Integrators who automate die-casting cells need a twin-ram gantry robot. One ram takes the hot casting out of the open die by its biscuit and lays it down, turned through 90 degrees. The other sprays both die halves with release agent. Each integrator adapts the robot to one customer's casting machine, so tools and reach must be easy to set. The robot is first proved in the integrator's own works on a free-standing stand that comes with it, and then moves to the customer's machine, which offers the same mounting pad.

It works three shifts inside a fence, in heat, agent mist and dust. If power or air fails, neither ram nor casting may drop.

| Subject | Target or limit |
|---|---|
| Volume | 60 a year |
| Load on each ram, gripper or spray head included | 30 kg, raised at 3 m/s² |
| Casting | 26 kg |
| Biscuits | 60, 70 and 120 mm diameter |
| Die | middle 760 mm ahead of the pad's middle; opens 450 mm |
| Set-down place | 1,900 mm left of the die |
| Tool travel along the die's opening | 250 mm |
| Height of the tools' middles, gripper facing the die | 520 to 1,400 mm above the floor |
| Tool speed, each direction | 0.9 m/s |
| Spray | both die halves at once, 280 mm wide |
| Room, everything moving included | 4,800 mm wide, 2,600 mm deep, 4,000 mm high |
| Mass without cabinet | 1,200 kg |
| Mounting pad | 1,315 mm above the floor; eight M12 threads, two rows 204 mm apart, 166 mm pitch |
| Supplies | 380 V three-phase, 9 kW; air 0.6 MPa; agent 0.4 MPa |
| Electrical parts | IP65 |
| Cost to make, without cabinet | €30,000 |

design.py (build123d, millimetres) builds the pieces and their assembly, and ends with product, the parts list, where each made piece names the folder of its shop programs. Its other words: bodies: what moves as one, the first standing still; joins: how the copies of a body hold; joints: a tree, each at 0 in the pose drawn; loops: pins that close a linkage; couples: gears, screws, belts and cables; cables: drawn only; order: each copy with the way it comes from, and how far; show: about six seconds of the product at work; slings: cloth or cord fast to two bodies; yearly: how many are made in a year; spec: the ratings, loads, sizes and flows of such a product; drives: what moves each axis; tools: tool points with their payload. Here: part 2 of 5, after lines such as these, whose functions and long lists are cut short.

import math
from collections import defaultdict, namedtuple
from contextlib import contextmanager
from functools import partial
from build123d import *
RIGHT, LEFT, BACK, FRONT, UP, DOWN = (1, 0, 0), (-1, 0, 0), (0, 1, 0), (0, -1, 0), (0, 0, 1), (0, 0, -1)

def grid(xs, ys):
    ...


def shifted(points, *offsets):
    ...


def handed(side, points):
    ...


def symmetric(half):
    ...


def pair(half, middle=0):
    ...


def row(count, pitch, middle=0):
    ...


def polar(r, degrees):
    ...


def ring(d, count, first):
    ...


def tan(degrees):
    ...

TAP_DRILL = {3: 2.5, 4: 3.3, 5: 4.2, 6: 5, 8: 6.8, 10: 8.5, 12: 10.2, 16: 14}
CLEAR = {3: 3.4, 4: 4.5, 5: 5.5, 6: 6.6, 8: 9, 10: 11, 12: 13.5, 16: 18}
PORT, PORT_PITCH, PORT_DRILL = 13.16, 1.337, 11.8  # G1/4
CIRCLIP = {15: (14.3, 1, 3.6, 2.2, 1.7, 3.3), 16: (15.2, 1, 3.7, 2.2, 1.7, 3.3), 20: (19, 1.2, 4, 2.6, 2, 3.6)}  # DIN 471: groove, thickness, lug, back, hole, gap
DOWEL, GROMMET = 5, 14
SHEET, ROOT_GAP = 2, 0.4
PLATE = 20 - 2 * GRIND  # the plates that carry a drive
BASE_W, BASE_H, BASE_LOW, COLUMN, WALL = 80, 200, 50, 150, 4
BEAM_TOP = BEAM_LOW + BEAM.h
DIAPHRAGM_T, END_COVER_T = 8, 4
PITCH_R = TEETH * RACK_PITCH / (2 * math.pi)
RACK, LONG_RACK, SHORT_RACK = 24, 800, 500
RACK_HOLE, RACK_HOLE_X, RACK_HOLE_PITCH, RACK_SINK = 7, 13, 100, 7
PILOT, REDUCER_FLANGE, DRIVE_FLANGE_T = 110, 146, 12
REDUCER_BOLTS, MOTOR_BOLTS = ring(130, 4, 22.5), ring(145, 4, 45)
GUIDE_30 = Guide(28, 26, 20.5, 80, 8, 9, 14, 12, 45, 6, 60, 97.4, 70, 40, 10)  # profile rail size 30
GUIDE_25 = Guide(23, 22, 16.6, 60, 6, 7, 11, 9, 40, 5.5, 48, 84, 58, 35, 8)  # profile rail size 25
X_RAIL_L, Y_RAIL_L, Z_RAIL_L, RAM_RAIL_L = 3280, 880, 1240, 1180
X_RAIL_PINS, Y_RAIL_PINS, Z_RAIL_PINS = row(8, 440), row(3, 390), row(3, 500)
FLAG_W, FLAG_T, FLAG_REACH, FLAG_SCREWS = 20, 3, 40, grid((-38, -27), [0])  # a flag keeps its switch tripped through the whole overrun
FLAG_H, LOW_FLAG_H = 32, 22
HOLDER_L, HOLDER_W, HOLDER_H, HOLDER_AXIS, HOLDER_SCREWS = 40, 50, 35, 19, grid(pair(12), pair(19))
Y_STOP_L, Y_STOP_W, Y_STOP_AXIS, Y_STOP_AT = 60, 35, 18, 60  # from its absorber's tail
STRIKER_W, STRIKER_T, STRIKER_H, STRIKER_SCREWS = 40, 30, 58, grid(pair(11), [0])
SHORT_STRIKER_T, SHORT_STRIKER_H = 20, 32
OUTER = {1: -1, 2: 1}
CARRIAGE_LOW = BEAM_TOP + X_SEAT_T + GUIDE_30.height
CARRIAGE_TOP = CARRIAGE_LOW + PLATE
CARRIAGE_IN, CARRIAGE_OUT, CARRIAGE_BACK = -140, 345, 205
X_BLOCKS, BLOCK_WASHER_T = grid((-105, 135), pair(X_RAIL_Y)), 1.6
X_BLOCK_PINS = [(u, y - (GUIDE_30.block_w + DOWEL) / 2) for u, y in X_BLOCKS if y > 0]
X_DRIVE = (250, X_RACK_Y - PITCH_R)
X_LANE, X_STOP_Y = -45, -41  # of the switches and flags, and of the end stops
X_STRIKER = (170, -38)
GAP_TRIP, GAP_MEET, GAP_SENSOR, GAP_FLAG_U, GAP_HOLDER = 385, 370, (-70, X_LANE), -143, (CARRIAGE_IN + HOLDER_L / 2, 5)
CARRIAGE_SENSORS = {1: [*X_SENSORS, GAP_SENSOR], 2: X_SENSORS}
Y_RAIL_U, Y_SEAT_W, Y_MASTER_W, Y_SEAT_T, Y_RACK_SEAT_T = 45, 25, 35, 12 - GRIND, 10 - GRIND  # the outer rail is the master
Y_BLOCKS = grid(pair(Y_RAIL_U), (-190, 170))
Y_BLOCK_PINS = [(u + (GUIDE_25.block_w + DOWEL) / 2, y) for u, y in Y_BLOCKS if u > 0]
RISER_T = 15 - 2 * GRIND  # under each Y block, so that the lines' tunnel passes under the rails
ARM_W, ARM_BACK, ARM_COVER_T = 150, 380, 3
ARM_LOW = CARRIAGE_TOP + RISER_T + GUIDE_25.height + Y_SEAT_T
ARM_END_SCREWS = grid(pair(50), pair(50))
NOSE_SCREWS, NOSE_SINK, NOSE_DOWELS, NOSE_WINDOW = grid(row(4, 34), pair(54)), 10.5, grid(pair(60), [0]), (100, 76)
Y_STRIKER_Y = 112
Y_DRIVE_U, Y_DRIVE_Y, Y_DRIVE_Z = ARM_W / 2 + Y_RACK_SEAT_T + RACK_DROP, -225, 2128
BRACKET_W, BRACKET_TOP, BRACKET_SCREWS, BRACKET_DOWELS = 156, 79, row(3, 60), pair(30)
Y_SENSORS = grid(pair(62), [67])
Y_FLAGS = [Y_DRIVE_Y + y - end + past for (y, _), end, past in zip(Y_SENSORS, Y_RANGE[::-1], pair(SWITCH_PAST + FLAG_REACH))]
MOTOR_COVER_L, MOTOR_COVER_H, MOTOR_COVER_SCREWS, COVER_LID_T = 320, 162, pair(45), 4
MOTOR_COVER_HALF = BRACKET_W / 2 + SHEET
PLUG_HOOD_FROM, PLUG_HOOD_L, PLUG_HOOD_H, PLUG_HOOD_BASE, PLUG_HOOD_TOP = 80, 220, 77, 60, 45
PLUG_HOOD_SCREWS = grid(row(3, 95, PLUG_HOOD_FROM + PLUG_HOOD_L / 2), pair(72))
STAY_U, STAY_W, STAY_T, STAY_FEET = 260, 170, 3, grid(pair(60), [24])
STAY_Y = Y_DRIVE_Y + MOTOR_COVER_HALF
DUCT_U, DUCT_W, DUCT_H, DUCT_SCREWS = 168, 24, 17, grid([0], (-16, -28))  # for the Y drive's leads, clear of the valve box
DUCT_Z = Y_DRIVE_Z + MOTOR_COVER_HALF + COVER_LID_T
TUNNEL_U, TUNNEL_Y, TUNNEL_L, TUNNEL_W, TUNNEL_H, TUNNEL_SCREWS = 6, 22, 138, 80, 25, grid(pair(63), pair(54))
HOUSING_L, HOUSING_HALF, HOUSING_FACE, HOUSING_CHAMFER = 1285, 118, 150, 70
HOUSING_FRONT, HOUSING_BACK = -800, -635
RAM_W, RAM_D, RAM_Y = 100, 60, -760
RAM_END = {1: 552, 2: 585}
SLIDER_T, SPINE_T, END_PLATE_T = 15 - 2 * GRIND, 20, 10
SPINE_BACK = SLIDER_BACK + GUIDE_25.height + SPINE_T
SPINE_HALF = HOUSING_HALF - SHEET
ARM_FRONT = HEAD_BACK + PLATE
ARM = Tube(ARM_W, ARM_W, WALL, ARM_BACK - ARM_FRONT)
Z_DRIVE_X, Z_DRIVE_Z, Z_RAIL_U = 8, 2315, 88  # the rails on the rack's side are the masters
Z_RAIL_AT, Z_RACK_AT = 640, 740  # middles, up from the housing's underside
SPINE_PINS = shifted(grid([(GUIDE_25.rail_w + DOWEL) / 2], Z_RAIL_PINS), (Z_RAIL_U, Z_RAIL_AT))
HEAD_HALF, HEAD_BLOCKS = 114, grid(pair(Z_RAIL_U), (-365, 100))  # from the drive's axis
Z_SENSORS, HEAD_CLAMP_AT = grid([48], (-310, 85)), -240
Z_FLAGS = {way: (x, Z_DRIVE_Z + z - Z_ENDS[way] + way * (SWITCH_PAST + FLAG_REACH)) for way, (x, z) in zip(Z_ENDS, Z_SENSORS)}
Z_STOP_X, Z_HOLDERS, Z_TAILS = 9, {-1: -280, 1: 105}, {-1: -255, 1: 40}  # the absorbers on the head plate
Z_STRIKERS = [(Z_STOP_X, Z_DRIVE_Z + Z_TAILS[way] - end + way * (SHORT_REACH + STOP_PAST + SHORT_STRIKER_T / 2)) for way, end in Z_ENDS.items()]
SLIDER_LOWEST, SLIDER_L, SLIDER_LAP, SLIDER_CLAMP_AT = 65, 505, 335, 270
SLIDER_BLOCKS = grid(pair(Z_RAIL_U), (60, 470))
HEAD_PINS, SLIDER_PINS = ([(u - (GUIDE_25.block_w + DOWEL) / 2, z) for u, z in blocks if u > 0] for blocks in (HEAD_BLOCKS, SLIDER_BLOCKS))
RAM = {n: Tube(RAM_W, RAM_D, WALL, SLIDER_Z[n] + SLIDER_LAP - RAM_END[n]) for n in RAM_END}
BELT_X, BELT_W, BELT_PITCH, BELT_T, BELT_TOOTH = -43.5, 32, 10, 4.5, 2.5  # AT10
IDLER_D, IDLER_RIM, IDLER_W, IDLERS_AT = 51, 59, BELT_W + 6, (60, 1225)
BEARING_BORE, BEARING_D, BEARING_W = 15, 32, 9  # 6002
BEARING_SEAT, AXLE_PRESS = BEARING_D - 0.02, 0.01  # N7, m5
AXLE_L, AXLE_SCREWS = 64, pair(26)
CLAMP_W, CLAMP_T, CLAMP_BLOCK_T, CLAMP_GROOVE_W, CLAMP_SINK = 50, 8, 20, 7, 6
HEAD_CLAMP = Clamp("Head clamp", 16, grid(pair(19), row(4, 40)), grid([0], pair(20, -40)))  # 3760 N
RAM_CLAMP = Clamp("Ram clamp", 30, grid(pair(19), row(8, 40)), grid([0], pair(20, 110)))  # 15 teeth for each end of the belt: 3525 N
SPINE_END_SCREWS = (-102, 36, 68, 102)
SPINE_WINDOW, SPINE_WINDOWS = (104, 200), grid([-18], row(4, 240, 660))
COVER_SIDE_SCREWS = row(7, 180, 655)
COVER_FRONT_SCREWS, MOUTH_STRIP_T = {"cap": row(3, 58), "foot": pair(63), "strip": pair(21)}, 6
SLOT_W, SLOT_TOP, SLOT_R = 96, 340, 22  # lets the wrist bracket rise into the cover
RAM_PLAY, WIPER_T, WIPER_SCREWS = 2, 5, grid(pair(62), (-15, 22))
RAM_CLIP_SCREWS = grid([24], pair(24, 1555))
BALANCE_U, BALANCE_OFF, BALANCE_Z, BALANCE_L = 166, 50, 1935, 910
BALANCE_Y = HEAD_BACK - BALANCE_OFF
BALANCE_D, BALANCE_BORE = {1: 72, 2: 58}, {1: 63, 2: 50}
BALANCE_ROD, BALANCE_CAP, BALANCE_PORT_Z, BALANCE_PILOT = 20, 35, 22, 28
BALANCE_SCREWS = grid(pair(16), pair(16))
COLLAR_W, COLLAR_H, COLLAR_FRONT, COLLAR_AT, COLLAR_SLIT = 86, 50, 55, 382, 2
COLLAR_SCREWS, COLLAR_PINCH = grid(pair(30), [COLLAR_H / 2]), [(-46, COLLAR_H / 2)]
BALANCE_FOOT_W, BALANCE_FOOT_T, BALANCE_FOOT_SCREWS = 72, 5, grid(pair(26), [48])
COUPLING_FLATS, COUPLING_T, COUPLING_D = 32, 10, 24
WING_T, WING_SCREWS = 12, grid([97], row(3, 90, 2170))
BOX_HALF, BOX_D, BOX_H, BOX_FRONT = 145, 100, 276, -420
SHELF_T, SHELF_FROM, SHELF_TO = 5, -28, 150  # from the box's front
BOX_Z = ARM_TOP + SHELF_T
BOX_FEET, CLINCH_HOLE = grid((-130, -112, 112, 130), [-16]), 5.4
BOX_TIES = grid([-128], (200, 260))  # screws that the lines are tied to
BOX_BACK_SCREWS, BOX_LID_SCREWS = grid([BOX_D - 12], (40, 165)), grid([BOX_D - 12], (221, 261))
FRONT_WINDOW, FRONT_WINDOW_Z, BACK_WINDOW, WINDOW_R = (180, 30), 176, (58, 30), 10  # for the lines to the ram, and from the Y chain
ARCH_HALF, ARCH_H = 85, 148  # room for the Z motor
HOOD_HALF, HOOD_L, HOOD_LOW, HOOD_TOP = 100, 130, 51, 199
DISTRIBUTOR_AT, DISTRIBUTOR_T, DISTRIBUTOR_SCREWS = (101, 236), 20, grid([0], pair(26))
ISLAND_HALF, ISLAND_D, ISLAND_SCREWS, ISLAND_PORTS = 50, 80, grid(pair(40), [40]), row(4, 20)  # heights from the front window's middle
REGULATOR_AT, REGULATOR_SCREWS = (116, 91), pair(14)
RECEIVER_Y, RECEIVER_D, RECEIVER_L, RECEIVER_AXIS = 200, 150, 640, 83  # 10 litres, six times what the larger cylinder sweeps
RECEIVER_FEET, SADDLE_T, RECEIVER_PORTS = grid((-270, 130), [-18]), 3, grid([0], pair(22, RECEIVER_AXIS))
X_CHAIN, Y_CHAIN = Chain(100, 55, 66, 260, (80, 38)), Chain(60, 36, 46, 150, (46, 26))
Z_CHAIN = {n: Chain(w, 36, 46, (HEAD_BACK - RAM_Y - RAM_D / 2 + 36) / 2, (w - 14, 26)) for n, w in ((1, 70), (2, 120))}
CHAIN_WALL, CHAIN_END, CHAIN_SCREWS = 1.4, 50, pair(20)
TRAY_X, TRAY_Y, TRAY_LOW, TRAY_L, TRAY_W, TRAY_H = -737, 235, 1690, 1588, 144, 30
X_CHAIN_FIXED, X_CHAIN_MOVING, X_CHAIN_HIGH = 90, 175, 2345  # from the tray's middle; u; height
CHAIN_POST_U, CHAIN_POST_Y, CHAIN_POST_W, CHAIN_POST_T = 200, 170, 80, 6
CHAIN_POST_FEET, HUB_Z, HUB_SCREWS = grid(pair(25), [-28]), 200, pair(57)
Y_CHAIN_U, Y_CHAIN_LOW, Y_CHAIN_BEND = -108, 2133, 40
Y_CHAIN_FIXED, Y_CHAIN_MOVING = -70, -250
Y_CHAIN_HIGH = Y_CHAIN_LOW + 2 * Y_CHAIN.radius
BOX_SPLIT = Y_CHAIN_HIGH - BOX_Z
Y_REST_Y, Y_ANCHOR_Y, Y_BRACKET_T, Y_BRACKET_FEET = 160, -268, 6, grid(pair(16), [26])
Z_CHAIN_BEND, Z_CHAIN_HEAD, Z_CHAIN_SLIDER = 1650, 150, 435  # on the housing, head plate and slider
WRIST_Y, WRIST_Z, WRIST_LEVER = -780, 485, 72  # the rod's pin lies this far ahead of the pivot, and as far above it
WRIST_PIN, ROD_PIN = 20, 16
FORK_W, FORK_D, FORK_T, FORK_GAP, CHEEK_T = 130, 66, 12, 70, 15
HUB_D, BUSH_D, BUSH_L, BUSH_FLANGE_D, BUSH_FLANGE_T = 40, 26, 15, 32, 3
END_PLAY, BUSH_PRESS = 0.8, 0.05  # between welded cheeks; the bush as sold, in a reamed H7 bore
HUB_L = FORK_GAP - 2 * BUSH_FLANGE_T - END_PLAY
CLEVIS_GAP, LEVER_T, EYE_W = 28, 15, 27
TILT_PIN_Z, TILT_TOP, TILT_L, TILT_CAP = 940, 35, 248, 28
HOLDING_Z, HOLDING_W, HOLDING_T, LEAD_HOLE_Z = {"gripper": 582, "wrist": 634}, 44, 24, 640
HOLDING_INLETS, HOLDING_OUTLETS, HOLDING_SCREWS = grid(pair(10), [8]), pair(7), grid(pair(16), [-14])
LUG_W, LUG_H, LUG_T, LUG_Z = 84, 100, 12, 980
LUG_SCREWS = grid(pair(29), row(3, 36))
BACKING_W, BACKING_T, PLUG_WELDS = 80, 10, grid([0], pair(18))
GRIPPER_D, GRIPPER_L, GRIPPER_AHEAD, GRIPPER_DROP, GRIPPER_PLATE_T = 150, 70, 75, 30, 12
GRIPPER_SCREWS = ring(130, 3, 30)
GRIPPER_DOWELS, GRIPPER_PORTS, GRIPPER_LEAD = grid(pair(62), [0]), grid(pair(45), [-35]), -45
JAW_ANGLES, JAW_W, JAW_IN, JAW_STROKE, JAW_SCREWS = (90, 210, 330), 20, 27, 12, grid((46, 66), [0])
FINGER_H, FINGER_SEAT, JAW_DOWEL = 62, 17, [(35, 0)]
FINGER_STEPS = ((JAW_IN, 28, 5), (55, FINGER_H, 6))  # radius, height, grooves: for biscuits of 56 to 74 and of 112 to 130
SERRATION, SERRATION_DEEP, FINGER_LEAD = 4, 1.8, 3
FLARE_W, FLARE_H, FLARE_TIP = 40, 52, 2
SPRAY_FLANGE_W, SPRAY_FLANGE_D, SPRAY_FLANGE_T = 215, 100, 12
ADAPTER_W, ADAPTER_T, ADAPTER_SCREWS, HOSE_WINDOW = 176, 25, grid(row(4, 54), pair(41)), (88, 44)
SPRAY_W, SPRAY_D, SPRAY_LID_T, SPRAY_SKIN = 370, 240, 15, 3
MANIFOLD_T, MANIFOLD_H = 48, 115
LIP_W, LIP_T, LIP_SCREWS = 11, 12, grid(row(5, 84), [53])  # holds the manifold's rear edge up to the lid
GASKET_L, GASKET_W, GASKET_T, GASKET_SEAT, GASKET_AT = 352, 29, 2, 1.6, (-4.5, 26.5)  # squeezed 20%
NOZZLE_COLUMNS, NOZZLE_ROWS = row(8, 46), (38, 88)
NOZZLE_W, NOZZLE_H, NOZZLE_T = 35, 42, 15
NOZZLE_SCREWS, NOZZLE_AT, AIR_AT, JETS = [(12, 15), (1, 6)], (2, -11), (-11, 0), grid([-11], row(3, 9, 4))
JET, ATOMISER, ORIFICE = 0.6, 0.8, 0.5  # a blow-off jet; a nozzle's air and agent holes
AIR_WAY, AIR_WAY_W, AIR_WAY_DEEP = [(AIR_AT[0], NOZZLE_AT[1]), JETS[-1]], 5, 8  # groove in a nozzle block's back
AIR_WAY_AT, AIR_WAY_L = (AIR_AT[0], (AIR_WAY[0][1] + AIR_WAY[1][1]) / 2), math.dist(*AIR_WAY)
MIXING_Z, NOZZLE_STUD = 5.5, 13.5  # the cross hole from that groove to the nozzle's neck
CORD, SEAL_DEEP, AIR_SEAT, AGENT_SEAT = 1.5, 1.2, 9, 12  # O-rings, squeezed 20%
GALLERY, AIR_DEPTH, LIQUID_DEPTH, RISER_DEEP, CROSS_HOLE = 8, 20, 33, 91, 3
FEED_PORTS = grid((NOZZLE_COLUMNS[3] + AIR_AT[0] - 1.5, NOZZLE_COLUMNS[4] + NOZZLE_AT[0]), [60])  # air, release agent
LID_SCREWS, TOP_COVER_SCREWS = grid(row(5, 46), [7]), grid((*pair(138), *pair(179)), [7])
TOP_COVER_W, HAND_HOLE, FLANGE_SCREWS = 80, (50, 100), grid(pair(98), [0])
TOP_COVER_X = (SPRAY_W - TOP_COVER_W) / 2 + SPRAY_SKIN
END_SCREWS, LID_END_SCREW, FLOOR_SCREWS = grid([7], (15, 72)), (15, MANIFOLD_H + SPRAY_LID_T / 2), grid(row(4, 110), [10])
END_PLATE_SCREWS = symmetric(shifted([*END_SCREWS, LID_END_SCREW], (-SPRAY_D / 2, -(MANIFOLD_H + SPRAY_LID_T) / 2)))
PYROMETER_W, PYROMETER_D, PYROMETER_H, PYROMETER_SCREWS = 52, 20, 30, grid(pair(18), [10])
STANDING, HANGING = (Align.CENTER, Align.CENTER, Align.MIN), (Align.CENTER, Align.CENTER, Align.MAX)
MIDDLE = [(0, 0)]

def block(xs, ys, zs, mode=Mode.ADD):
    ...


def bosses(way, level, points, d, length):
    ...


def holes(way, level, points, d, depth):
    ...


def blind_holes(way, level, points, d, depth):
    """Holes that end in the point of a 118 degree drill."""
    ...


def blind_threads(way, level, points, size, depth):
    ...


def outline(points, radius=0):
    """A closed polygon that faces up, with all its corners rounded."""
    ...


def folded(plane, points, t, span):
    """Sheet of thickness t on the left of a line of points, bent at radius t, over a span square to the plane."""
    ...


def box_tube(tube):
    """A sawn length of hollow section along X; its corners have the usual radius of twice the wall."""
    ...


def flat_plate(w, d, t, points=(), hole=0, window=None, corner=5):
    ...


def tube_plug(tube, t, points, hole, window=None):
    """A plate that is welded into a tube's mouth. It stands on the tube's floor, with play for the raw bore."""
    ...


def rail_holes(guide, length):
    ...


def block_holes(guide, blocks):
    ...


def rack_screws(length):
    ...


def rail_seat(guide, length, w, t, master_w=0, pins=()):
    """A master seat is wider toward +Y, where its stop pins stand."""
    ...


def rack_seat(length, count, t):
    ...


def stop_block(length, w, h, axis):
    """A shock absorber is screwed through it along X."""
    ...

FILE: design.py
# ================================================================ carriage
def make_carriage_plate():
    """Drawn for unit 2; turned over, it serves unit 1."""
    nose = Y_DRIVE_Y - BRACKET_W / 2
    bracket = (Y_DRIVE_U - PLATE / 2, Y_DRIVE_Y)
    with BuildPart() as plate:
        with BuildSketch():  # outline and windows
            add(outline([(CARRIAGE_IN, -135), (-80, -225), (95, -225), (115, nose), (155, nose), (165, STAY_Y), (CARRIAGE_OUT, STAY_Y),
                         (CARRIAGE_OUT - 15, 50), (245, 110), (245, 180), (100, CARRIAGE_BACK), (CARRIAGE_IN, CARRIAGE_BACK)], 10))
            for at, size in (((TUNNEL_U, -26), (112, 228)), ((260, -103), (90, 48)), ((120, 158), (60, 42))):
                with Locations(at):
                    RectangleRounded(*size, 20, mode=Mode.SUBTRACT)
        extrude(amount=PLATE)
        holes(UP, PLATE, [X_DRIVE], PILOT, PLATE)
        for d, points in (
            (8, shifted(ring(130, 8, 22.5), X_DRIVE)),
            (CLEAR[8], block_holes(GUIDE_30, X_BLOCKS)),
            (CLEAR[6], block_holes(GUIDE_25, Y_BLOCKS) + shifted(HOLDER_SCREWS, GAP_HOLDER)),
            (CLEAR[8], shifted([p[::-1] for p in STRIKER_SCREWS], X_STRIKER) + shifted(STRIKER_SCREWS, (0, Y_STRIKER_Y))),
            (CLEAR[10], shifted(grid([0], BRACKET_SCREWS), bracket)),
            (DOWEL, shifted(grid([0], BRACKET_DOWELS), bracket) + X_BLOCK_PINS + Y_BLOCK_PINS),
            (12, CARRIAGE_SENSORS[1]),  # M12 x 1
            (6, shifted(STAY_FEET, (STAY_U, STAY_Y)) + shifted(CHAIN_POST_FEET, (CHAIN_POST_U, CHAIN_POST_Y))),
            (6, shifted(Y_BRACKET_FEET, (Y_CHAIN_U, Y_REST_Y))),
            (4, shifted(TUNNEL_SCREWS, (TUNNEL_U, TUNNEL_Y)) + shifted(handed(-1, FLAG_SCREWS), (GAP_FLAG_U, X_LANE))),
        ):
            holes(UP, PLATE, points, d, PLATE)
    return plate.part


def make_block_riser():
    return flat_plate(GUIDE_25.block_w - 1, GUIDE_25.steel_l, RISER_T, block_holes(GUIDE_25, MIDDLE), CLEAR[6], corner=2)


def make_line_tunnel():
    """Keeps the lines that cross the carriage off the Y rails."""
    half = TUNNEL_W / 2
    with BuildPart() as tunnel:
        folded(Plane.YZ, symmetric([(-half - 21, 0), (-half, 0), (-half, TUNNEL_H)]), SHEET, pair(TUNNEL_L / 2))
        holes(UP, SHEET, TUNNEL_SCREWS, CLEAR[4], SHEET)
    return tunnel.part


def make_lead_duct():
    """Origin: on the chain post. Its other end lies on the motor cover."""
    half = DUCT_W / 2 + SHEET
    with BuildPart() as duct:
        folded(Plane.XZ, symmetric([(-half, DUCT_H), (-half, 0)]), SHEET, (70, CHAIN_POST_Y - STAY_Y + 8))
        folded(Plane.YZ, [(-80, 0), (-SHEET, 0), (-SHEET, -36)], SHEET, pair(8))
        holes(BACK, 0, DUCT_SCREWS, CLEAR[4], SHEET)
    return duct.part


def striker(t, high):
    with BuildPart() as post:
        Box(STRIKER_W, t, high, align=STANDING)
        blind_threads(DOWN, 0, STRIKER_SCREWS, 8, 18)
    return post.part


def make_striker():
    return striker(STRIKER_T, STRIKER_H)


def make_short_striker():
    return striker(SHORT_STRIKER_T, SHORT_STRIKER_H)


def make_y_drive_bracket():
    """Origin: on the drive's axis."""
    foot = CARRIAGE_TOP - Y_DRIVE_Z
    with BuildPart() as bracket:
        block(pair(BRACKET_W / 2), (foot, BRACKET_TOP), (0, PLATE))
        holes(UP, PLATE, MIDDLE, PILOT, PLATE)
        holes(UP, PLATE, REDUCER_BOLTS, 8, PLATE)
        holes(UP, PLATE, Y_SENSORS, 12, PLATE)  # M12 x 1
        blind_threads(FRONT, foot, grid(BRACKET_SCREWS, [PLATE / 2]), 10, 24)
        blind_holes(FRONT, foot, grid(BRACKET_DOWELS, [PLATE / 2]), DOWEL, 14)
        for way in (LEFT, RIGHT):
            blind_threads(way, way[0] * BRACKET_W / 2, grid(MOTOR_COVER_SCREWS, [PLATE / 2]), 4, 10)
    return bracket.part


def make_motor_cover():
    """An open trough along X; origin on the drive's axis at the reducer's flange."""
    half, top = MOTOR_COVER_HALF, MOTOR_COVER_HALF
    low = top - MOTOR_COVER_H
    bend = 2 * SHEET
    with BuildPart() as cover:
        folded(Plane.YZ, symmetric([(-half, top), (-half, low)]), SHEET, (1, MOTOR_COVER_L - bend))
        folded(Plane.XZ, [(MOTOR_COVER_L / 2, low), (MOTOR_COVER_L, low), (MOTOR_COVER_L, top)], SHEET, pair(half - bend))
        block((MOTOR_COVER_L - SHEET, MOTOR_COVER_L), pair(half - SHEET - 0.5), (low + bend, top))
        for way in (FRONT, BACK):
            block((-PLATE, MOTOR_COVER_L), (way[1] * half, way[1] * (half - SHEET)), (low + bend, top))
            holes(way, way[1] * half, grid([-PLATE / 2], MOTOR_COVER_SCREWS), CLEAR[4], SHEET)
    return cover.part


def make_motor_cover_lid():
    with BuildPart() as lid:
        block((1, MOTOR_COVER_L), pair(MOTOR_COVER_HALF), (0, COVER_LID_T))
        with BuildSketch():  # way for the motor's plugs and the switch leads
            with Locations((0, 0)):
                RectangleRounded(2 * (PLUG_HOOD_FROM + PLUG_HOOD_L - 20), 90, 10)
                RectangleRounded(120, 138, 10)
        extrude(amount=COVER_LID_T, mode=Mode.SUBTRACT)
        holes(UP, COVER_LID_T, PLUG_HOOD_SCREWS, 4, COVER_LID_T)
    return lid.part


def make_plug_hood():
    section = symmetric([(-MOTOR_COVER_HALF, 0), (-PLUG_HOOD_BASE, 0), (-PLUG_HOOD_TOP, PLUG_HOOD_H)])
    with BuildPart() as hood:
        folded(Plane.YZ, section, SHEET, (PLUG_HOOD_FROM, PLUG_HOOD_FROM + PLUG_HOOD_L))
        holes(UP, SHEET, PLUG_HOOD_SCREWS, CLEAR[4], SHEET)
    return hood.part


def make_plug_hood_end():
    with BuildPart() as end:
        extrude(outline(symmetric([(PLUG_HOOD_BASE + 1, 0), (PLUG_HOOD_TOP + 1, PLUG_HOOD_H + 1)]), 3), amount=SHEET)
    return end.part


def make_cover_stay():
    """Carries the motor cover beyond its bracket, and shields the X reducer."""
    seat = Y_DRIVE_Z + MOTOR_COVER_HALF - MOTOR_COVER_H - CARRIAGE_TOP
    with BuildPart() as stay:
        folded(Plane.YZ, [(-25, seat - STAY_T), (0, seat - STAY_T), (0, 0), (36, 0)], STAY_T, pair(STAY_W / 2))
        holes(UP, STAY_T, STAY_FEET, CLEAR[6], STAY_T)
    return stay.part


def make_chain_post():
    top = X_CHAIN_HIGH - X_CHAIN.h / 2 - CARRIAGE_TOP
    middle = TRAY_Y - CHAIN_POST_Y
    t = CHAIN_POST_T
    with BuildPart() as post:
        folded(Plane.YZ, [(-40, 0), (t, 0), (t, top - t), (middle + X_CHAIN.w / 2, top - t)], t, pair(CHAIN_POST_W / 2))
        holes(UP, t, CHAIN_POST_FEET, CLEAR[6], t)
        holes(UP, top, shifted(grid([0], CHAIN_SCREWS), (0, middle)), 5, t)
        holes(FRONT, 0, shifted(grid([0], HUB_SCREWS), (0, HUB_Z)), 4, t)
        holes(FRONT, 0, symmetric(shifted(DUCT_SCREWS, (DUCT_U - CHAIN_POST_U, DUCT_Z - CARRIAGE_TOP))), 4, t)
    return post.part


def y_chain_bracket(height, reach, foot_screw):
    """A Z bracket: its foot runs toward +Y, its seat toward -Y."""
    t = Y_BRACKET_T
    with BuildPart() as bracket:
        folded(Plane.YZ, [(-reach, height - t), (0, height - t), (0, 0), (38, 0)], t, pair(Y_CHAIN.w / 2))
        holes(UP, t, Y_BRACKET_FEET, CLEAR[foot_screw], t)
        holes(UP, height, grid(CHAIN_SCREWS, [CHAIN_END / 2 - reach]), 5, t)
    return bracket.part


def make_y_chain_rest():
    reach = Y_REST_Y - Y_CHAIN_FIXED
    return y_chain_bracket(Y_CHAIN_LOW - Y_CHAIN.h / 2 - CARRIAGE_TOP, reach, 6)


def make_y_chain_anchor():
    reach = Y_CHAIN_MOVING + CHAIN_END - Y_ANCHOR_Y
    return y_chain_bracket(Y_CHAIN_HIGH - Y_CHAIN.h / 2 - BOX_Z, reach, 5)


def switch_flag(high, reach):
    with BuildPart() as flag:
        folded(Plane.XZ, [(-45, 0), (-8, 0), (-8, high - FLAG_T), (reach, high - FLAG_T)], FLAG_T, pair(FLAG_W / 2))
        holes(UP, FLAG_T, FLAG_SCREWS, CLEAR[4], FLAG_T)
    return flag.part


def make_switch_flag():
    return switch_flag(FLAG_H, FLAG_REACH)


def make_low_flag():
    return switch_flag(LOW_FLAG_H, FLAG_REACH)


def make_gap_flag():
    """Hangs under carriage 2, and reaches under the gap switch of carriage 1."""
    return switch_flag(CARRIAGE_LOW - BEAM_TOP - LOW_FLAG_H + FLAG_T, GAP_TRIP + GAP_SENSOR[0] + GAP_FLAG_U)


# ================================================================ arm
def make_arm():
    """Along X from its nose; drilled for flags on both sides, so that it serves both units."""
    half = ARM_W / 2
    flag_z = Y_DRIVE_Z + Y_SENSORS[0][1] - ARM_LOW - half
    with BuildPart() as arm:
        add(box_tube(ARM))
        for way in (FRONT, BACK):
            for y, side in zip(Y_FLAGS, (1, -1)):
                holes(way, way[1] * half, shifted(handed(side, FLAG_SCREWS), (y - ARM_FRONT, flag_z)), 4, WALL)
            holes(way, way[1] * half, shifted(RECEIVER_FEET, (RECEIVER_Y - ARM_FRONT, half)), 5, WALL)
    return arm.part


def make_y_rail_seat():
    return rail_seat(GUIDE_25, Y_RAIL_L, Y_SEAT_W, Y_SEAT_T)


def make_y_master_seat():
    return rail_seat(GUIDE_25, Y_RAIL_L, Y_SEAT_W, Y_SEAT_T, Y_MASTER_W, Y_RAIL_PINS)


def make_y_rack_seat():
    return rack_seat(SHORT_RACK, 1, Y_RACK_SEAT_T)


def make_y_stop():
    return stop_block(Y_STOP_L, Y_STOP_W, Y_STOP_W, Y_STOP_AXIS)


def make_arm_diaphragm():
    return tube_plug(ARM, DIAPHRAGM_T, ARM_END_SCREWS, 8, (110, 76))


def make_arm_end_cover():
    return flat_plate(ARM_W, ARM_W, ARM_COVER_T, ARM_END_SCREWS, CLEAR[8], corner=2 * WALL)


def make_arm_nose():
    """Welded across the arm's end; the head plate is dowelled and screwed to it."""
    with BuildPart() as nose:
        add(flat_plate(ARM_W, ARM_W, PLATE, NOSE_SCREWS, 10, NOSE_WINDOW, 2 * WALL))
        holes(UP, PLATE, NOSE_DOWELS, DOWEL, PLATE)
    return nose.part


def make_head_plate():
    """Origin: in the back face, level with the Z drive. Its tongue holds the chain."""
    nose, top = (0, ARM_LOW + ARM_W / 2 - Z_DRIVE_Z), Z_CHAIN_HEAD + CHAIN_END
    edge = [(45, -335), (50, -395), (HEAD_HALF, -395), (HEAD_HALF, -330), (90, -310), (90, -275), (HEAD_HALF, -255), (HEAD_HALF, 130), (45, 130), (35, top)]
    with BuildPart() as plate:
        with BuildSketch():
            add(outline(symmetric(edge), 8))
            with Locations(nose):
                RectangleRounded(*NOSE_WINDOW, 12, mode=Mode.SUBTRACT)
        extrude(amount=PLATE)
        holes(UP, PLATE, [(Z_DRIVE_X, 0)], PILOT, PLATE)
        for d, points in (
            (8, shifted(handed(-1, REDUCER_BOLTS), (Z_DRIVE_X, 0))),
            (CLEAR[10], shifted(NOSE_SCREWS, nose)),
            (DOWEL, shifted(NOSE_DOWELS, nose) + HEAD_PINS),
            (CLEAR[6], block_holes(GUIDE_25, HEAD_BLOCKS) + shifted([p[::-1] for p in HOLDER_SCREWS], *grid([Z_STOP_X], Z_HOLDERS.values()))),
            (CLEAR[8], shifted(HEAD_CLAMP.mounts, (BELT_X, HEAD_CLAMP_AT))),
            (8, shifted(symmetric(WING_SCREWS), (0, -Z_DRIVE_Z))),
            (12, Z_SENSORS),  # M12 x 1
            (5, grid(CHAIN_SCREWS, [Z_CHAIN_HEAD + CHAIN_END / 2])),
        ):
            holes(UP, PLATE, points, d, PLATE)
        holes(UP, PLATE, shifted(NOSE_SCREWS, nose), 18, NOSE_SINK)
    return plate.part


def make_shelf():
    with BuildPart() as shelf:
        block(pair(BOX_HALF), (SHELF_FROM, SHELF_TO), (0, SHELF_T))
        fillet(shelf.edges().filter_by(Axis.Z), 5)
        with BuildSketch():
            with Locations((0, (SHELF_FROM + SHELF_TO) / 2)):
                RectangleRounded(110, 130, 12)
        extrude(amount=SHELF_T, mode=Mode.SUBTRACT)
        holes(UP, SHELF_T, BOX_FEET, 5, SHELF_T)
        holes(UP, SHELF_T, symmetric([(Y_CHAIN_U + u, Y_ANCHOR_Y - BOX_FRONT - y) for u, y in Y_BRACKET_FEET]), 5, SHELF_T)
    return shelf.part


def valve_box(side):
    """Open at the back; origin at the foot of its front face."""
    bend = 2 * SHEET
    with BuildPart() as box:
        folded(Plane.XY, symmetric([(-BOX_HALF, BOX_D), (-BOX_HALF, 0)]), SHEET, (bend, BOX_H - bend))
        folded(Plane.YZ, [(-25, 0), (SHEET, 0), (SHEET, BOX_H - SHEET), (BOX_D, BOX_H - SHEET)], SHEET, pair(BOX_HALF - bend))
        block(pair(BOX_HALF), (bend, BOX_D), (BOX_H - SHEET, BOX_H))
        for way in (LEFT, RIGHT):
            block((way[0] * BOX_HALF, way[0] * (BOX_HALF - SHEET)), (bend, BOX_D), (0, BOX_H - SHEET - 0.5))
            holes(way, way[0] * BOX_HALF, BOX_BACK_SCREWS + BOX_LID_SCREWS, CLINCH_HOLE, SHEET)
        with BuildSketch(Plane.XZ.offset(-2 * bend)):
            RectangleRounded(2 * ARCH_HALF, 2 * ARCH_H, 15)
            with Locations((0, FRONT_WINDOW_Z)):
                RectangleRounded(*FRONT_WINDOW, WINDOW_R)
        extrude(amount=40, mode=Mode.SUBTRACT)
        holes(UP, SHEET, BOX_FEET, CLEAR[5], SHEET)
        holes(FRONT, 0, handed(side, shifted(DISTRIBUTOR_SCREWS, DISTRIBUTOR_AT)), CLEAR[4], SHEET)
        holes(FRONT, 0, handed(side, BOX_TIES), CLINCH_HOLE, SHEET)
        holes(FRONT, 0, shifted(ISLAND_SCREWS, (0, FRONT_WINDOW_Z)), CLEAR[4], SHEET)
        holes(FRONT, 0, handed(side, shifted(grid([0], REGULATOR_SCREWS), REGULATOR_AT)), CLEAR[4], SHEET)
    return box.part


def make_left_valve_box():
    return valve_box(OUTER[1])


def make_right_valve_box():
    return valve_box(OUTER[2])


def back_panel(span, screws):
    """The box's back parts along the lines' window, so that its upper part lifts off distributor and valves with all lines in place."""
    with BuildPart() as panel:
        folded(Plane.XY, symmetric([(-BOX_HALF, BOX_D - 22), (-BOX_HALF, BOX_D + SHEET)]), SHEET, span)
        with BuildSketch(Plane.XZ.offset(-BOX_D - 2 * SHEET)):
            RectangleRounded(2 * ARCH_HALF, 2 * ARCH_H, 15)
            with Locations(*grid(pair(Y_CHAIN_U), [BOX_SPLIT])):
                RectangleRounded(*BACK_WINDOW, WINDOW_R)
            with Locations(*symmetric([REGULATOR_AT])):
                Circle(GROMMET / 2)
        extrude(amount=SHEET, mode=Mode.SUBTRACT)
        for way in (LEFT, RIGHT):
            holes(way, way[0] * (BOX_HALF + SHEET), screws, CLEAR[4], SHEET)
    return panel.part


def make_valve_box_back():
    return back_panel((1, BOX_SPLIT - 0.5), BOX_BACK_SCREWS)


def make_valve_box_lid():
    return back_panel((BOX_SPLIT + 0.5, BOX_H), BOX_LID_SCREWS)


def make_drive_hood():
    with BuildPart() as hood:
        folded(Plane.XZ, symmetric([(-HOOD_HALF, HOOD_LOW), (-HOOD_HALF, HOOD_TOP)]), SHEET, (0, HOOD_L))
    return hood.part


# ================================================================ housing
def make_spine():
    """Lies on its back face; Y counts up from the housing's underside."""
    ends = ((FRONT, END_PLATE_T), (BACK, HOUSING_L - END_PLATE_T))
    rack_x = Z_DRIVE_X + PITCH_R + RACK_HOLE_X
    with BuildPart() as spine:
        block(pair(SPINE_HALF), (END_PLATE_T, HOUSING_L - END_PLATE_T), (0, SPINE_T))
        with BuildSketch() as windows:  # for the idlers and their axles, and to lighten what Z lifts
            with Locations(*grid([BELT_X], IDLERS_AT)):
                Rectangle(IDLER_W + 6, IDLER_RIM + 13)
                Rectangle(AXLE_L + 2, 26)
            fillet(windows.vertices(), 4.5)
            with Locations(*SPINE_WINDOWS):
                RectangleRounded(*SPINE_WINDOW, 20)
        extrude(amount=SPINE_T, mode=Mode.SUBTRACT)
        for length in (Z_RAIL_L, RAM_RAIL_L):
            holes(UP, SPINE_T, grid(pair(Z_RAIL_U), [Z_RAIL_AT + h for h, _ in rail_holes(GUIDE_25, length)]), 6, SPINE_T)
        holes(UP, SPINE_T, shifted(grid([rack_x], rack_screws(LONG_RACK)), (0, Z_RACK_AT)), 6, SPINE_T)
        holes(UP, SPINE_T, SPINE_PINS, DOWEL, SPINE_T)
        holes(UP, SPINE_T, shifted(STRIKER_SCREWS, *Z_STRIKERS), CLEAR[8], SPINE_T)
        holes(UP, SPINE_T, [(x, at - way * h) for way, (x, at) in Z_FLAGS.items() for h, _ in FLAG_SCREWS], 4, SPINE_T)
        for way, level in ends:
            blind_threads(way, level, grid(SPINE_END_SCREWS, [SPINE_T / 2]), 8, 18)
            holes(way, level, shifted(grid(AXLE_SCREWS, [SPINE_T / 2]), (BELT_X, 0)), CLEAR[6], 43)
        for way in (LEFT, RIGHT):
            blind_threads(way, way[0] * SPINE_HALF, grid(COVER_SIDE_SCREWS, [SPINE_T / 2]), 4, 10)
    return spine.part


def housing_section(back, inset):
    """The cover's outside, or a line that lies inset within it; y counts from the ram's middle."""
    slant = math.degrees(math.atan2(HOUSING_CHAMFER, HOUSING_HALF - HOUSING_FACE / 2))
    front = HOUSING_FRONT - RAM_Y
    return symmetric([(inset - HOUSING_HALF, back - RAM_Y), (inset - HOUSING_HALF, front + HOUSING_CHAMFER + inset * tan(45 - slant / 2)),
                      (inset * tan(slant / 2) - HOUSING_FACE / 2, front + inset)])


def housing_cover(side, slotted):
    front = HOUSING_FRONT - RAM_Y
    with BuildPart() as cover:
        folded(Plane.XY, housing_section(HOUSING_BACK, 0), SHEET, (0, HOUSING_L))
        block(pair(5, side * HOUSING_HALF), pair(27, BALANCE_Y - RAM_Y), (0, END_PLATE_T + 1), Mode.SUBTRACT)  # for the foot's lug
        for way in (LEFT, RIGHT):
            holes(way, way[0] * HOUSING_HALF, grid([SPINE_BACK - SPINE_T / 2 - RAM_Y], COVER_SIDE_SCREWS), CLEAR[4], SHEET)
        holes(FRONT, front, grid(COVER_FRONT_SCREWS["foot"], [END_PLATE_T / 2]), CLEAR[4], SHEET)
        holes(FRONT, front, grid(COVER_FRONT_SCREWS["cap"], [HOUSING_L - END_PLATE_T / 2]), CLEAR[4], SHEET)
        if slotted:
            with BuildSketch(Plane.XZ.offset(-front)):
                RectangleRounded(SLOT_W, 2 * SLOT_TOP, SLOT_R)
            extrude(amount=-SHEET, mode=Mode.SUBTRACT)
        else:
            holes(FRONT, front, grid(COVER_FRONT_SCREWS["strip"], [END_PLATE_T / 2]), CLEAR[4], SHEET)
    return cover.part


def make_mouth_strip():
    """Closes the spray housing's mouth ahead of its ram."""
    return flat_plate(RAM_W, END_PLATE_T, MOUTH_STRIP_T, grid(COVER_FRONT_SCREWS["strip"], [0]), 4, corner=1)


def make_gripper_housing_cover():
    return housing_cover(OUTER[1], slotted=True)


def make_spray_housing_cover():
    return housing_cover(OUTER[2], slotted=False)


def housing_end_holes(end):
    holes(UP, END_PLATE_T, grid(SPINE_END_SCREWS, [SPINE_BACK - SPINE_T / 2 - RAM_Y]), CLEAR[8], END_PLATE_T)
    blind_threads(FRONT, HOUSING_FRONT - RAM_Y + SHEET, grid(COVER_FRONT_SCREWS[end], [END_PLATE_T / 2]), 4, 10)


def make_housing_cap():
    with BuildPart() as cap:
        with BuildSketch():
            add(outline(housing_section(HOUSING_BACK, SHEET), 5))
            with Locations((0, RAM_D / 2 - Z_CHAIN[2].h / 2)):
                RectangleRounded(Z_CHAIN[2].w + 14, Z_CHAIN[2].h + 12, 6, mode=Mode.SUBTRACT)
        extrude(amount=END_PLATE_T)
        housing_end_holes("cap")
        holes(UP, END_PLATE_T, shifted(grid(AXLE_SCREWS, [0]), (BELT_X, SPINE_BACK - SPINE_T / 2 - RAM_Y)), 11, END_PLATE_T)
    return cap.part


def housing_foot(side):
    """Closes the housing's mouth; its lug takes the balance cylinder's rod."""
    rod = (side * BALANCE_U, BALANCE_Y - RAM_Y)
    with BuildPart() as foot:
        with BuildSketch():
            add(outline(housing_section(HOUSING_BACK, SHEET), 5))
            with Locations((rod[0] - side * 30, rod[1])):
                RectangleRounded(108, 50, 6)
            with Locations((0, -RAM_D / 2)):
                RectangleRounded(RAM_W + 2 * RAM_PLAY, 2 * RAM_D + 2 * RAM_PLAY, 8, mode=Mode.SUBTRACT)
            with Locations(rod):
                Circle(COUPLING_D / 2 + 0.5, mode=Mode.SUBTRACT)
                Rectangle(17, 30, align=(Align.CENTER, Align.MAX), mode=Mode.SUBTRACT)
        extrude(amount=END_PLATE_T)
        housing_end_holes("foot")
        holes(UP, END_PLATE_T, shifted(grid(AXLE_SCREWS, [0]), (BELT_X, SPINE_BACK - SPINE_T / 2 - RAM_Y)), 11, END_PLATE_T)
        holes(UP, END_PLATE_T, WIPER_SCREWS, 4, END_PLATE_T)
    return foot.part


def make_left_housing_foot():
    return housing_foot(OUTER[1])


def make_right_housing_foot():
    return housing_foot(OUTER[2])


def make_ram_wiper():
    with BuildPart() as wiper:
        with BuildSketch():
            with Locations((0, 7)):
                RectangleRounded(RAM_W + 40, RAM_D + 10, 4)
            with Locations((0, -RAM_D / 2)):
                RectangleRounded(RAM_W, 2 * RAM_D, 2 * WALL, mode=Mode.SUBTRACT)
        extrude(amount=WIPER_T)
        holes(UP, WIPER_T, WIPER_SCREWS, CLEAR[4], WIPER_T)
    return wiper.part


def make_idler():
    tread = BELT_W / 2 + 0.5
    with BuildPart() as idler:
        Cylinder(IDLER_D / 2, IDLER_W)
        for way in (UP, DOWN):
            bosses(way, way[2] * tread, MIDDLE, IDLER_RIM, IDLER_W / 2 - tread)
            holes(way, way[2] * IDLER_W / 2, MIDDLE, BEARING_SEAT, BEARING_W)
        holes(UP, IDLER_W / 2, MIDDLE, BEARING_D - 4, IDLER_W)
        ends = idler.edges().filter_by(GeomType.CIRCLE).group_by(Axis.Z)
        chamfer(ends[0] + ends[-1], 0.5)
    return idler.part


def grooved_pin(d, length, span, play):
    """A pin with two circlip grooves whose inner flanks are span apart."""
    groove, t = CIRCLIP[d][:2]
    with BuildPart() as pin:
        Cylinder((d - play) / 2, length)
        chamfer(pin.edges().filter_by(GeomType.CIRCLE), 0.8)
        for way in (UP, DOWN):
            holes(way, way[2] * (span / 2 + t + 0.1), MIDDLE, d + 1, t + 0.1)
            bosses(way, way[2] * span / 2, MIDDLE, groove, t + 0.1)
    return pin.part


def make_idler_axle():
    """Two screws through its ends draw the belt tight."""
    with BuildPart() as axle:
        add(grooved_pin(BEARING_BORE, AXLE_L, IDLER_W, -AXLE_PRESS))
        holes(BACK, BEARING_BORE, grid([0], AXLE_SCREWS), 6, 2 * BEARING_BORE)
    return axle.part


def clamp_block(clamp):
    with BuildPart() as spacer:
        Box(CLAMP_W, clamp.teeth * BELT_PITCH, CLAMP_BLOCK_T, align=STANDING)
        holes(UP, CLAMP_BLOCK_T, clamp.screws, CLEAR[5], CLAMP_BLOCK_T)
        holes(UP, CLAMP_BLOCK_T, clamp.screws, 9.5, CLAMP_SINK)
        holes(UP, CLAMP_BLOCK_T, clamp.mounts, 8, CLAMP_BLOCK_T)
    return spacer.part


def clamp_plate(clamp):
    with BuildPart() as plate:
        Box(CLAMP_W, clamp.teeth * BELT_PITCH, CLAMP_T, align=HANGING)
        for y in row(clamp.teeth, BELT_PITCH):
            block(pair(CLAMP_W / 2), pair(CLAMP_GROOVE_W / 2, y), (-BELT_TOOTH, 0), Mode.SUBTRACT)
        holes(UP, 0, clamp.screws, 5, CLAMP_T)
    return plate.part


def make_head_clamp_block():
    return clamp_block(HEAD_CLAMP)


def make_head_clamp_plate():
    return clamp_plate(HEAD_CLAMP)


def make_ram_clamp_block():
    return clamp_block(RAM_CLAMP)


def make_ram_clamp_plate():
    return clamp_plate(RAM_CLAMP)


# ================================================================ balance cylinder mounts
def make_cylinder_wing():
    """Drawn for unit 2, from the cylinder's base; turned over, it serves unit 1."""
    with BuildPart() as wing:
        top = COLLAR_AT + COLLAR_H
        extrude(outline([(-46, 0), (36, 0), (36, 70), (4, 100), (4, top - 80), (COLLAR_W / 2, COLLAR_AT), (COLLAR_W / 2, top),
                         (-46, top), (-46, 370), (-82, 345), (-82, 125), (-46, 100)], 6), amount=WING_T)
        holes(UP, WING_T, shifted(WING_SCREWS, (-BALANCE_U, -BALANCE_Z)) + shifted(COLLAR_SCREWS, (0, COLLAR_AT)), CLEAR[8], WING_T)
        holes(UP, WING_T, BALANCE_FOOT_SCREWS, CLEAR[5], WING_T)
        holes(UP, WING_T, [(0, BALANCE_PORT_Z)], 25, WING_T)
    return wing.part


def make_cylinder_foot():
    t = BALANCE_FOOT_T
    with BuildPart() as foot:
        folded(Plane.YZ, [(-34, -t), (BALANCE_OFF, -t), (BALANCE_OFF, 60)], t, pair(BALANCE_FOOT_W / 2))
        holes(UP, 0, MIDDLE, BALANCE_PILOT + 0.4, t)
        holes(UP, 0, BALANCE_SCREWS, CLEAR[8], t)
        holes(BACK, BALANCE_OFF, BALANCE_FOOT_SCREWS, 5, t)
        holes(BACK, BALANCE_OFF, [(0, BALANCE_PORT_Z)], 25, t)
    return foot.part


def cylinder_collar(barrel):
    """A slit collar that one screw draws shut on the barrel."""
    with BuildPart() as collar:
        block(pair(COLLAR_W / 2), (-COLLAR_FRONT, BALANCE_OFF), (0, COLLAR_H))
        holes(UP, COLLAR_H, MIDDLE, barrel, COLLAR_H)
        chamfer(collar.edges().filter_by(GeomType.CIRCLE).group_by(Axis.Z)[-1], 1)
        block(pair(COLLAR_SLIT / 2), (-COLLAR_FRONT, 0), (0, COLLAR_H), Mode.SUBTRACT)
        holes(LEFT, -COLLAR_W / 2, COLLAR_PINCH, 11, 20)
        holes(LEFT, -COLLAR_W / 2, COLLAR_PINCH, CLEAR[6], COLLAR_W / 2)
        blind_threads(LEFT, COLLAR_SLIT / 2, COLLAR_PINCH, 6, 14)
        blind_threads(BACK, BALANCE_OFF, COLLAR_SCREWS, 8, 15)
    return collar.part


def make_large_cylinder_collar():
    return cylinder_collar(BALANCE_D[1])


def make_small_cylinder_collar():
    return cylinder_collar(BALANCE_D[2])


def make_rod_coupling():
    """A flanged nut, M16 x 1.5, that finds its place in the lug before the lock nut is drawn down."""
    with BuildPart() as coupling:
        with BuildSketch():
            RegularPolygon(COUPLING_FLATS / 2, 6, major_radius=False)
        extrude(amount=-COUPLING_T)
        bosses(UP, 0, MIDDLE, COUPLING_D, END_PLATE_T - 1)
        chamfer(coupling.edges().group_by(Axis.Z)[-1], 0.5)
        holes(UP, END_PLATE_T, MIDDLE, 16, 2 * END_PLATE_T)
    return coupling.part

# ================================================================ rams
def make_slider():
    edge = [(60, 0), (HEAD_HALF, 28), (HEAD_HALF, 92), (60, 115), (60, 415), (HEAD_HALF, 438), (HEAD_HALF, SLIDER_L)]
    with BuildPart() as slider:
        with BuildSketch():
            add(outline(symmetric(edge), 8))
            with Locations((0, SLIDER_LAP / 2)):
                RectangleRounded(56, 250, 20, mode=Mode.SUBTRACT)
        extrude(amount=SLIDER_T)
        holes(UP, SLIDER_T, block_holes(GUIDE_25, SLIDER_BLOCKS), CLEAR[6], SLIDER_T)
        holes(UP, SLIDER_T, SLIDER_PINS, DOWEL, SLIDER_T)
        holes(UP, SLIDER_T, shifted(RAM_CLAMP.mounts, (BELT_X, SLIDER_CLAMP_AT)), CLEAR[8], SLIDER_T)
        holes(UP, SLIDER_T, grid(CHAIN_SCREWS, [Z_CHAIN_SLIDER + CHAIN_END / 2]), 5, SLIDER_T)
    return slider.part


def on_holding_valves(points):
    """Points of a holding valve's base as (x, z) on the ram's back: the gripper's outlets look down, the wrist's to the right."""
    return [(-x, HOLDING_Z["gripper"] + y) for x, y in points] + [(-y, HOLDING_Z["wrist"] - x) for x, y in points]


def make_gripper_ram():
    """Along X from its lower end; its front looks down."""
    with BuildPart() as ram:
        add(box_tube(RAM[1]))
        holes(DOWN, -RAM_D / 2, [(LUG_Z + z - RAM_END[1], u) for u, z in LUG_SCREWS], CLEAR[6], WALL)
        holes(DOWN, -RAM_D / 2, [(LUG_Z + z - RAM_END[1], u) for u, z in PLUG_WELDS], 12, WALL)
        holes(DOWN, -RAM_D / 2, [(z - RAM_END[1], u) for u, z in RAM_CLIP_SCREWS], 4, WALL)
        holes(FRONT, -RAM_W / 2, [(LEAD_HOLE_Z - RAM_END[1], 0)], GROMMET, WALL)
        for d, points in ((15, HOLDING_INLETS), (4, HOLDING_SCREWS)):
            holes(UP, RAM_D / 2, [(z - RAM_END[1], x) for x, z in on_holding_valves(points)], d, WALL)
    return ram.part


def make_lug_backing():
    """Plug-welded inside the ram, it gives the lug's screws their thread."""
    return flat_plate(BACKING_W, LUG_H, BACKING_T, LUG_SCREWS, 6)


def make_spray_ram():
    return box_tube(RAM[2])


# ================================================================ wrist
def make_fork_plate():
    return flat_plate(FORK_W, FORK_D, FORK_T, window=(50, 40))


def make_fork_cheek():
    """Origin on the wrist's axis; X points backward."""
    top = RAM_END[1] - FORK_T - WRIST_Z
    with BuildPart() as cheek:
        with BuildSketch():
            add(outline([(-10, top), polar(22, 167), polar(22, -30), (50, top)]))
            Circle(22)
        extrude(amount=CHEEK_T)
        holes(UP, CHEEK_T, MIDDLE, WRIST_PIN, CHEEK_T)
    return cheek.part


def make_wrist_lever():
    """Origin on the wrist's axis; X points backward."""
    eye = (-WRIST_LEVER, WRIST_LEVER)
    seat = GRIPPER_PLATE_T - GRIPPER_AHEAD
    with BuildPart() as lever:
        with BuildSketch():
            add(outline([polar(30, 50), *shifted([polar(17, 50), polar(17, 230)], eye), (seat, 48), (seat, -70), (seat + 15, -70), polar(30, -55)]))
            Circle(30)
            with Locations(eye):
                Circle(17)
        extrude(amount=LEVER_T)
        holes(UP, LEVER_T, MIDDLE, HUB_D + 0.1, LEVER_T)
        holes(UP, LEVER_T, [eye], ROD_PIN, LEVER_T)
    return lever.part


def make_wrist_hub():
    with BuildPart() as hub:
        Cylinder(HUB_D / 2, HUB_L)
        Hole(BUSH_D / 2)
        chamfer(hub.edges().filter_by(GeomType.CIRCLE), 0.5)
    return hub.part


def make_gripper_plate():
    with BuildPart() as plate:
        Cylinder(GRIPPER_D / 2, GRIPPER_PLATE_T, align=STANDING)
        holes(UP, GRIPPER_PLATE_T, GRIPPER_SCREWS, 8, GRIPPER_PLATE_T)
        holes(UP, GRIPPER_PLATE_T, GRIPPER_DOWELS, DOWEL, GRIPPER_PLATE_T)
        holes(UP, GRIPPER_PLATE_T, GRIPPER_PORTS, 20, GRIPPER_PLATE_T)
        holes(UP, GRIPPER_PLATE_T, [(0, GRIPPER_LEAD)], 14, GRIPPER_PLATE_T)
    return plate.part


def make_wrist_pin():
    span = FORK_GAP + 2 * CHEEK_T + END_PLAY
    return grooved_pin(WRIST_PIN, span + 10, span, 0.04)


def make_rod_pin():
    span = CLEVIS_GAP + 2 * LEVER_T + END_PLAY
    return grooved_pin(ROD_PIN, span + 8, span, 0.04)


def make_cylinder_lug():
    """Stands on the ram's front; the wrist cylinder hangs from its eye."""
    eye = (TILT_PIN_Z - LUG_Z, RAM_Y - RAM_D / 2 - WRIST_Y + WRIST_LEVER)
    with BuildPart() as lug:
        Box(LUG_W, LUG_H, LUG_T, align=STANDING)
        with BuildSketch(Plane.YZ) as rib:
            roots = [(42, LUG_T), (-36, LUG_T)]
            add(outline([*symmetric([(-LUG_H / 2, LUG_T), (-LUG_H / 2, 0)]), roots[0], *shifted([polar(16, 50), polar(16, 203)], eye), roots[1]]))
            fillet([rib.vertices().sort_by_distance(root)[0] for root in roots], 8.5)
            with Locations(eye):
                Circle(16)
        extrude(amount=EYE_W / 2, both=True)
        holes(RIGHT, EYE_W / 2, [eye], ROD_PIN, EYE_W)
        holes(UP, LUG_T, LUG_SCREWS, CLEAR[6], LUG_T)
        holes(UP, LUG_T, LUG_SCREWS, 11, 6)
    return lug.part


def finger_cuts():
    """The vees across a finger as (radius, height, depth): a lead-in at the top of each step, and the grooves between its teeth."""
    return [(r, top - (FINGER_LEAD + (k - 0.5) * SERRATION if k else 0), SERRATION_DEEP if k else FINGER_LEAD) for r, top, count in FINGER_STEPS for k in range(count + 1)]


def make_finger():
    """X counts from the gripper's axis. Stepped like a chuck's jaw; its pointed teeth bite the casting's biscuit."""
    with BuildPart() as finger:
        for r, top, _ in FINGER_STEPS:
            block((r, GRIPPER_D / 2), pair(JAW_W / 2), (0, top))
        with BuildSketch(Plane.XZ):
            for r, z, deep in finger_cuts():
                with Locations((r, z)):
                    RegularPolygon(deep, 4)
        extrude(amount=JAW_W / 2, both=True, mode=Mode.SUBTRACT)
        holes(UP, FINGER_H, JAW_SCREWS, CLEAR[6], FINGER_H)
        holes(UP, FINGER_H, JAW_SCREWS, 11, FINGER_H - FINGER_SEAT)
        holes(UP, FINGER_H, JAW_DOWEL, DOWEL, FINGER_H)
    return finger.part


# ================================================================ spray head
def make_ram_flare():
    with BuildPart() as flare:
        extrude(outline([(0, 0), (FLARE_H, 0), (FLARE_TIP, FLARE_W), (0, FLARE_W)]), amount=RAM_D / 2, both=True)
    return flare.part


def make_spray_flange():
    with BuildPart() as flange:
        add(flat_plate(SPRAY_FLANGE_W, SPRAY_FLANGE_D, SPRAY_FLANGE_T, ADAPTER_SCREWS, CLEAR[6], HOSE_WINDOW))
        holes(UP, SPRAY_FLANGE_T, FLANGE_SCREWS, 6, SPRAY_FLANGE_T)  # spare threads, each closed by a screw
    return flange.part


def make_spray_adapter():
    with BuildPart() as adapter:
        with BuildSketch():
            Rectangle(ADAPTER_W, SPRAY_FLANGE_D)
            RectangleRounded(*HOSE_WINDOW, 12, mode=Mode.SUBTRACT)
        extrude(amount=ADAPTER_T)
        holes(UP, ADAPTER_T, ADAPTER_SCREWS, CLEAR[6], ADAPTER_T)
    return adapter.part


def on_both_manifolds(points):
    """Points of a manifold's plan, as they lie in the spray head."""
    return [(way * x, way * (y - SPRAY_D / 2)) for way in (1, -1) for x, y in points]


def make_spray_lid():
    with BuildPart() as lid:
        add(flat_plate(SPRAY_W, SPRAY_D, SPRAY_LID_T, ADAPTER_SCREWS, 6, HOSE_WINDOW, corner=2))
        with BuildSketch():
            with Locations(*grid(pair(TOP_COVER_X - 5), [0])):
                RectangleRounded(*HAND_HOLE, 12)
        extrude(amount=SPRAY_LID_T, mode=Mode.SUBTRACT)
        holes(UP, SPRAY_LID_T, on_both_manifolds(LID_SCREWS + TOP_COVER_SCREWS), CLEAR[5], SPRAY_LID_T)
        blind_threads(DOWN, 0, on_both_manifolds(LIP_SCREWS), 5, 9.5)
        for way in (LEFT, RIGHT):
            blind_threads(way, way[0] * SPRAY_W / 2, grid(pair(SPRAY_D / 2 - LID_END_SCREW[0]), [SPRAY_LID_T / 2]), 4, 9)
    return lid.part


def make_spray_top_cover():
    screws = [(x - TOP_COVER_X, y) for x, y in on_both_manifolds(TOP_COVER_SCREWS) if x > 0]
    return flat_plate(TOP_COVER_W, SPRAY_D, SPRAY_SKIN, screws, CLEAR[5], corner=2)


def make_manifold():
    """Its face looks toward -Y. Two grooves in its top feed a riser of air and one of release agent at each column."""
    nozzles = grid(NOZZLE_COLUMNS, NOZZLE_ROWS)
    with BuildPart() as manifold:
        block(pair(SPRAY_W / 2), (0, MANIFOLD_T), (0, MANIFOLD_H))
        block(pair(SPRAY_W / 2), (0, MANIFOLD_T + LIP_W), (MANIFOLD_H - LIP_T, MANIFOLD_H))
        holes(UP, MANIFOLD_H, LIP_SCREWS, CLEAR[5], LIP_T)
        with BuildSketch(Plane.XY.offset(MANIFOLD_H)):
            with Locations(GASKET_AT):
                RectangleRounded(GASKET_L + 1, GASKET_W + 1, 5.5)
        extrude(amount=-GASKET_SEAT, mode=Mode.SUBTRACT)
        for port, depth, feed in zip((AIR_AT, NOZZLE_AT), (AIR_DEPTH, LIQUID_DEPTH), FEED_PORTS):
            with BuildSketch(Plane.XY.offset(MANIFOLD_H)):
                with Locations((port[0], depth)):
                    SlotCenterToCenter(NOZZLE_COLUMNS[-1] - NOZZLE_COLUMNS[0], GALLERY + 1)
            extrude(amount=-GALLERY, mode=Mode.SUBTRACT)
            blind_holes(UP, MANIFOLD_H, [(x + port[0], depth) for x in NOZZLE_COLUMNS], GALLERY, RISER_DEEP)
            holes(FRONT, 0, shifted([port], *nozzles), CROSS_HOLE, depth)
            blind_holes(BACK, MANIFOLD_T, [feed], PORT_DRILL, MANIFOLD_T - depth)
            holes(BACK, MANIFOLD_T, [feed], PORT, 9)
        blind_threads(FRONT, 0, shifted(NOZZLE_SCREWS, *nozzles), 4, 11.5)
        blind_threads(UP, MANIFOLD_H, LID_SCREWS + TOP_COVER_SCREWS, 5, 13)
        blind_threads(DOWN, 0, FLOOR_SCREWS + PYROMETER_SCREWS, 4, 10)
        for way in (LEFT, RIGHT):
            blind_threads(way, way[0] * SPRAY_W / 2, END_SCREWS, 4, 9)
    return manifold.part


def make_manifold_gasket():
    return flat_plate(GASKET_L, GASKET_W, GASKET_T)


def make_spray_end_plate():
    return flat_plate(SPRAY_D, MANIFOLD_H + SPRAY_LID_T, SPRAY_SKIN, END_PLATE_SCREWS, CLEAR[4], corner=1)


def make_spray_floor():
    with BuildPart() as floor:
        add(flat_plate(SPRAY_W + 2 * SPRAY_SKIN, SPRAY_D, SPRAY_SKIN, on_both_manifolds(FLOOR_SCREWS), CLEAR[4], corner=2))
        holes(UP, SPRAY_SKIN, shifted(PYROMETER_SCREWS, (0, -SPRAY_D / 2)), CLEAR[4], SPRAY_SKIN)
        holes(UP, SPRAY_SKIN, MIDDLE, GROMMET, SPRAY_SKIN)  # drain, and way for the pyrometer's lead
    return floor.part


def make_nozzle_block():
    """Air runs along the groove in its back to three blow-off jets, and through a plugged cross hole to the nozzle, where it atomises the release agent."""
    with BuildPart() as body:
        Box(NOZZLE_W, NOZZLE_H, NOZZLE_T, align=STANDING)
        for width, deep in ((AIR_WAY_W, AIR_WAY_DEEP), (AIR_SEAT, SEAL_DEEP)):
            with BuildSketch():
                SlotCenterPoint(AIR_WAY_AT, AIR_WAY[1], width)
            extrude(amount=deep, mode=Mode.SUBTRACT)
        holes(UP, NOZZLE_T, NOZZLE_SCREWS, CLEAR[4], NOZZLE_T)
        holes(UP, NOZZLE_T, [NOZZLE_AT], 8, NOZZLE_T)
        holes(DOWN, 0, [NOZZLE_AT], AGENT_SEAT, SEAL_DEEP)
        holes(UP, NOZZLE_T, JETS, JET, NOZZLE_T)
        holes(UP, NOZZLE_T, JETS, 6.5, 3)
        holes(RIGHT, NOZZLE_W / 2, [(NOZZLE_AT[1], MIXING_Z)], TAP_DRILL[3], NOZZLE_W / 2 - AIR_AT[0])
        holes(RIGHT, NOZZLE_W / 2, [(NOZZLE_AT[1], MIXING_Z)], 3, 5)
    return body.part
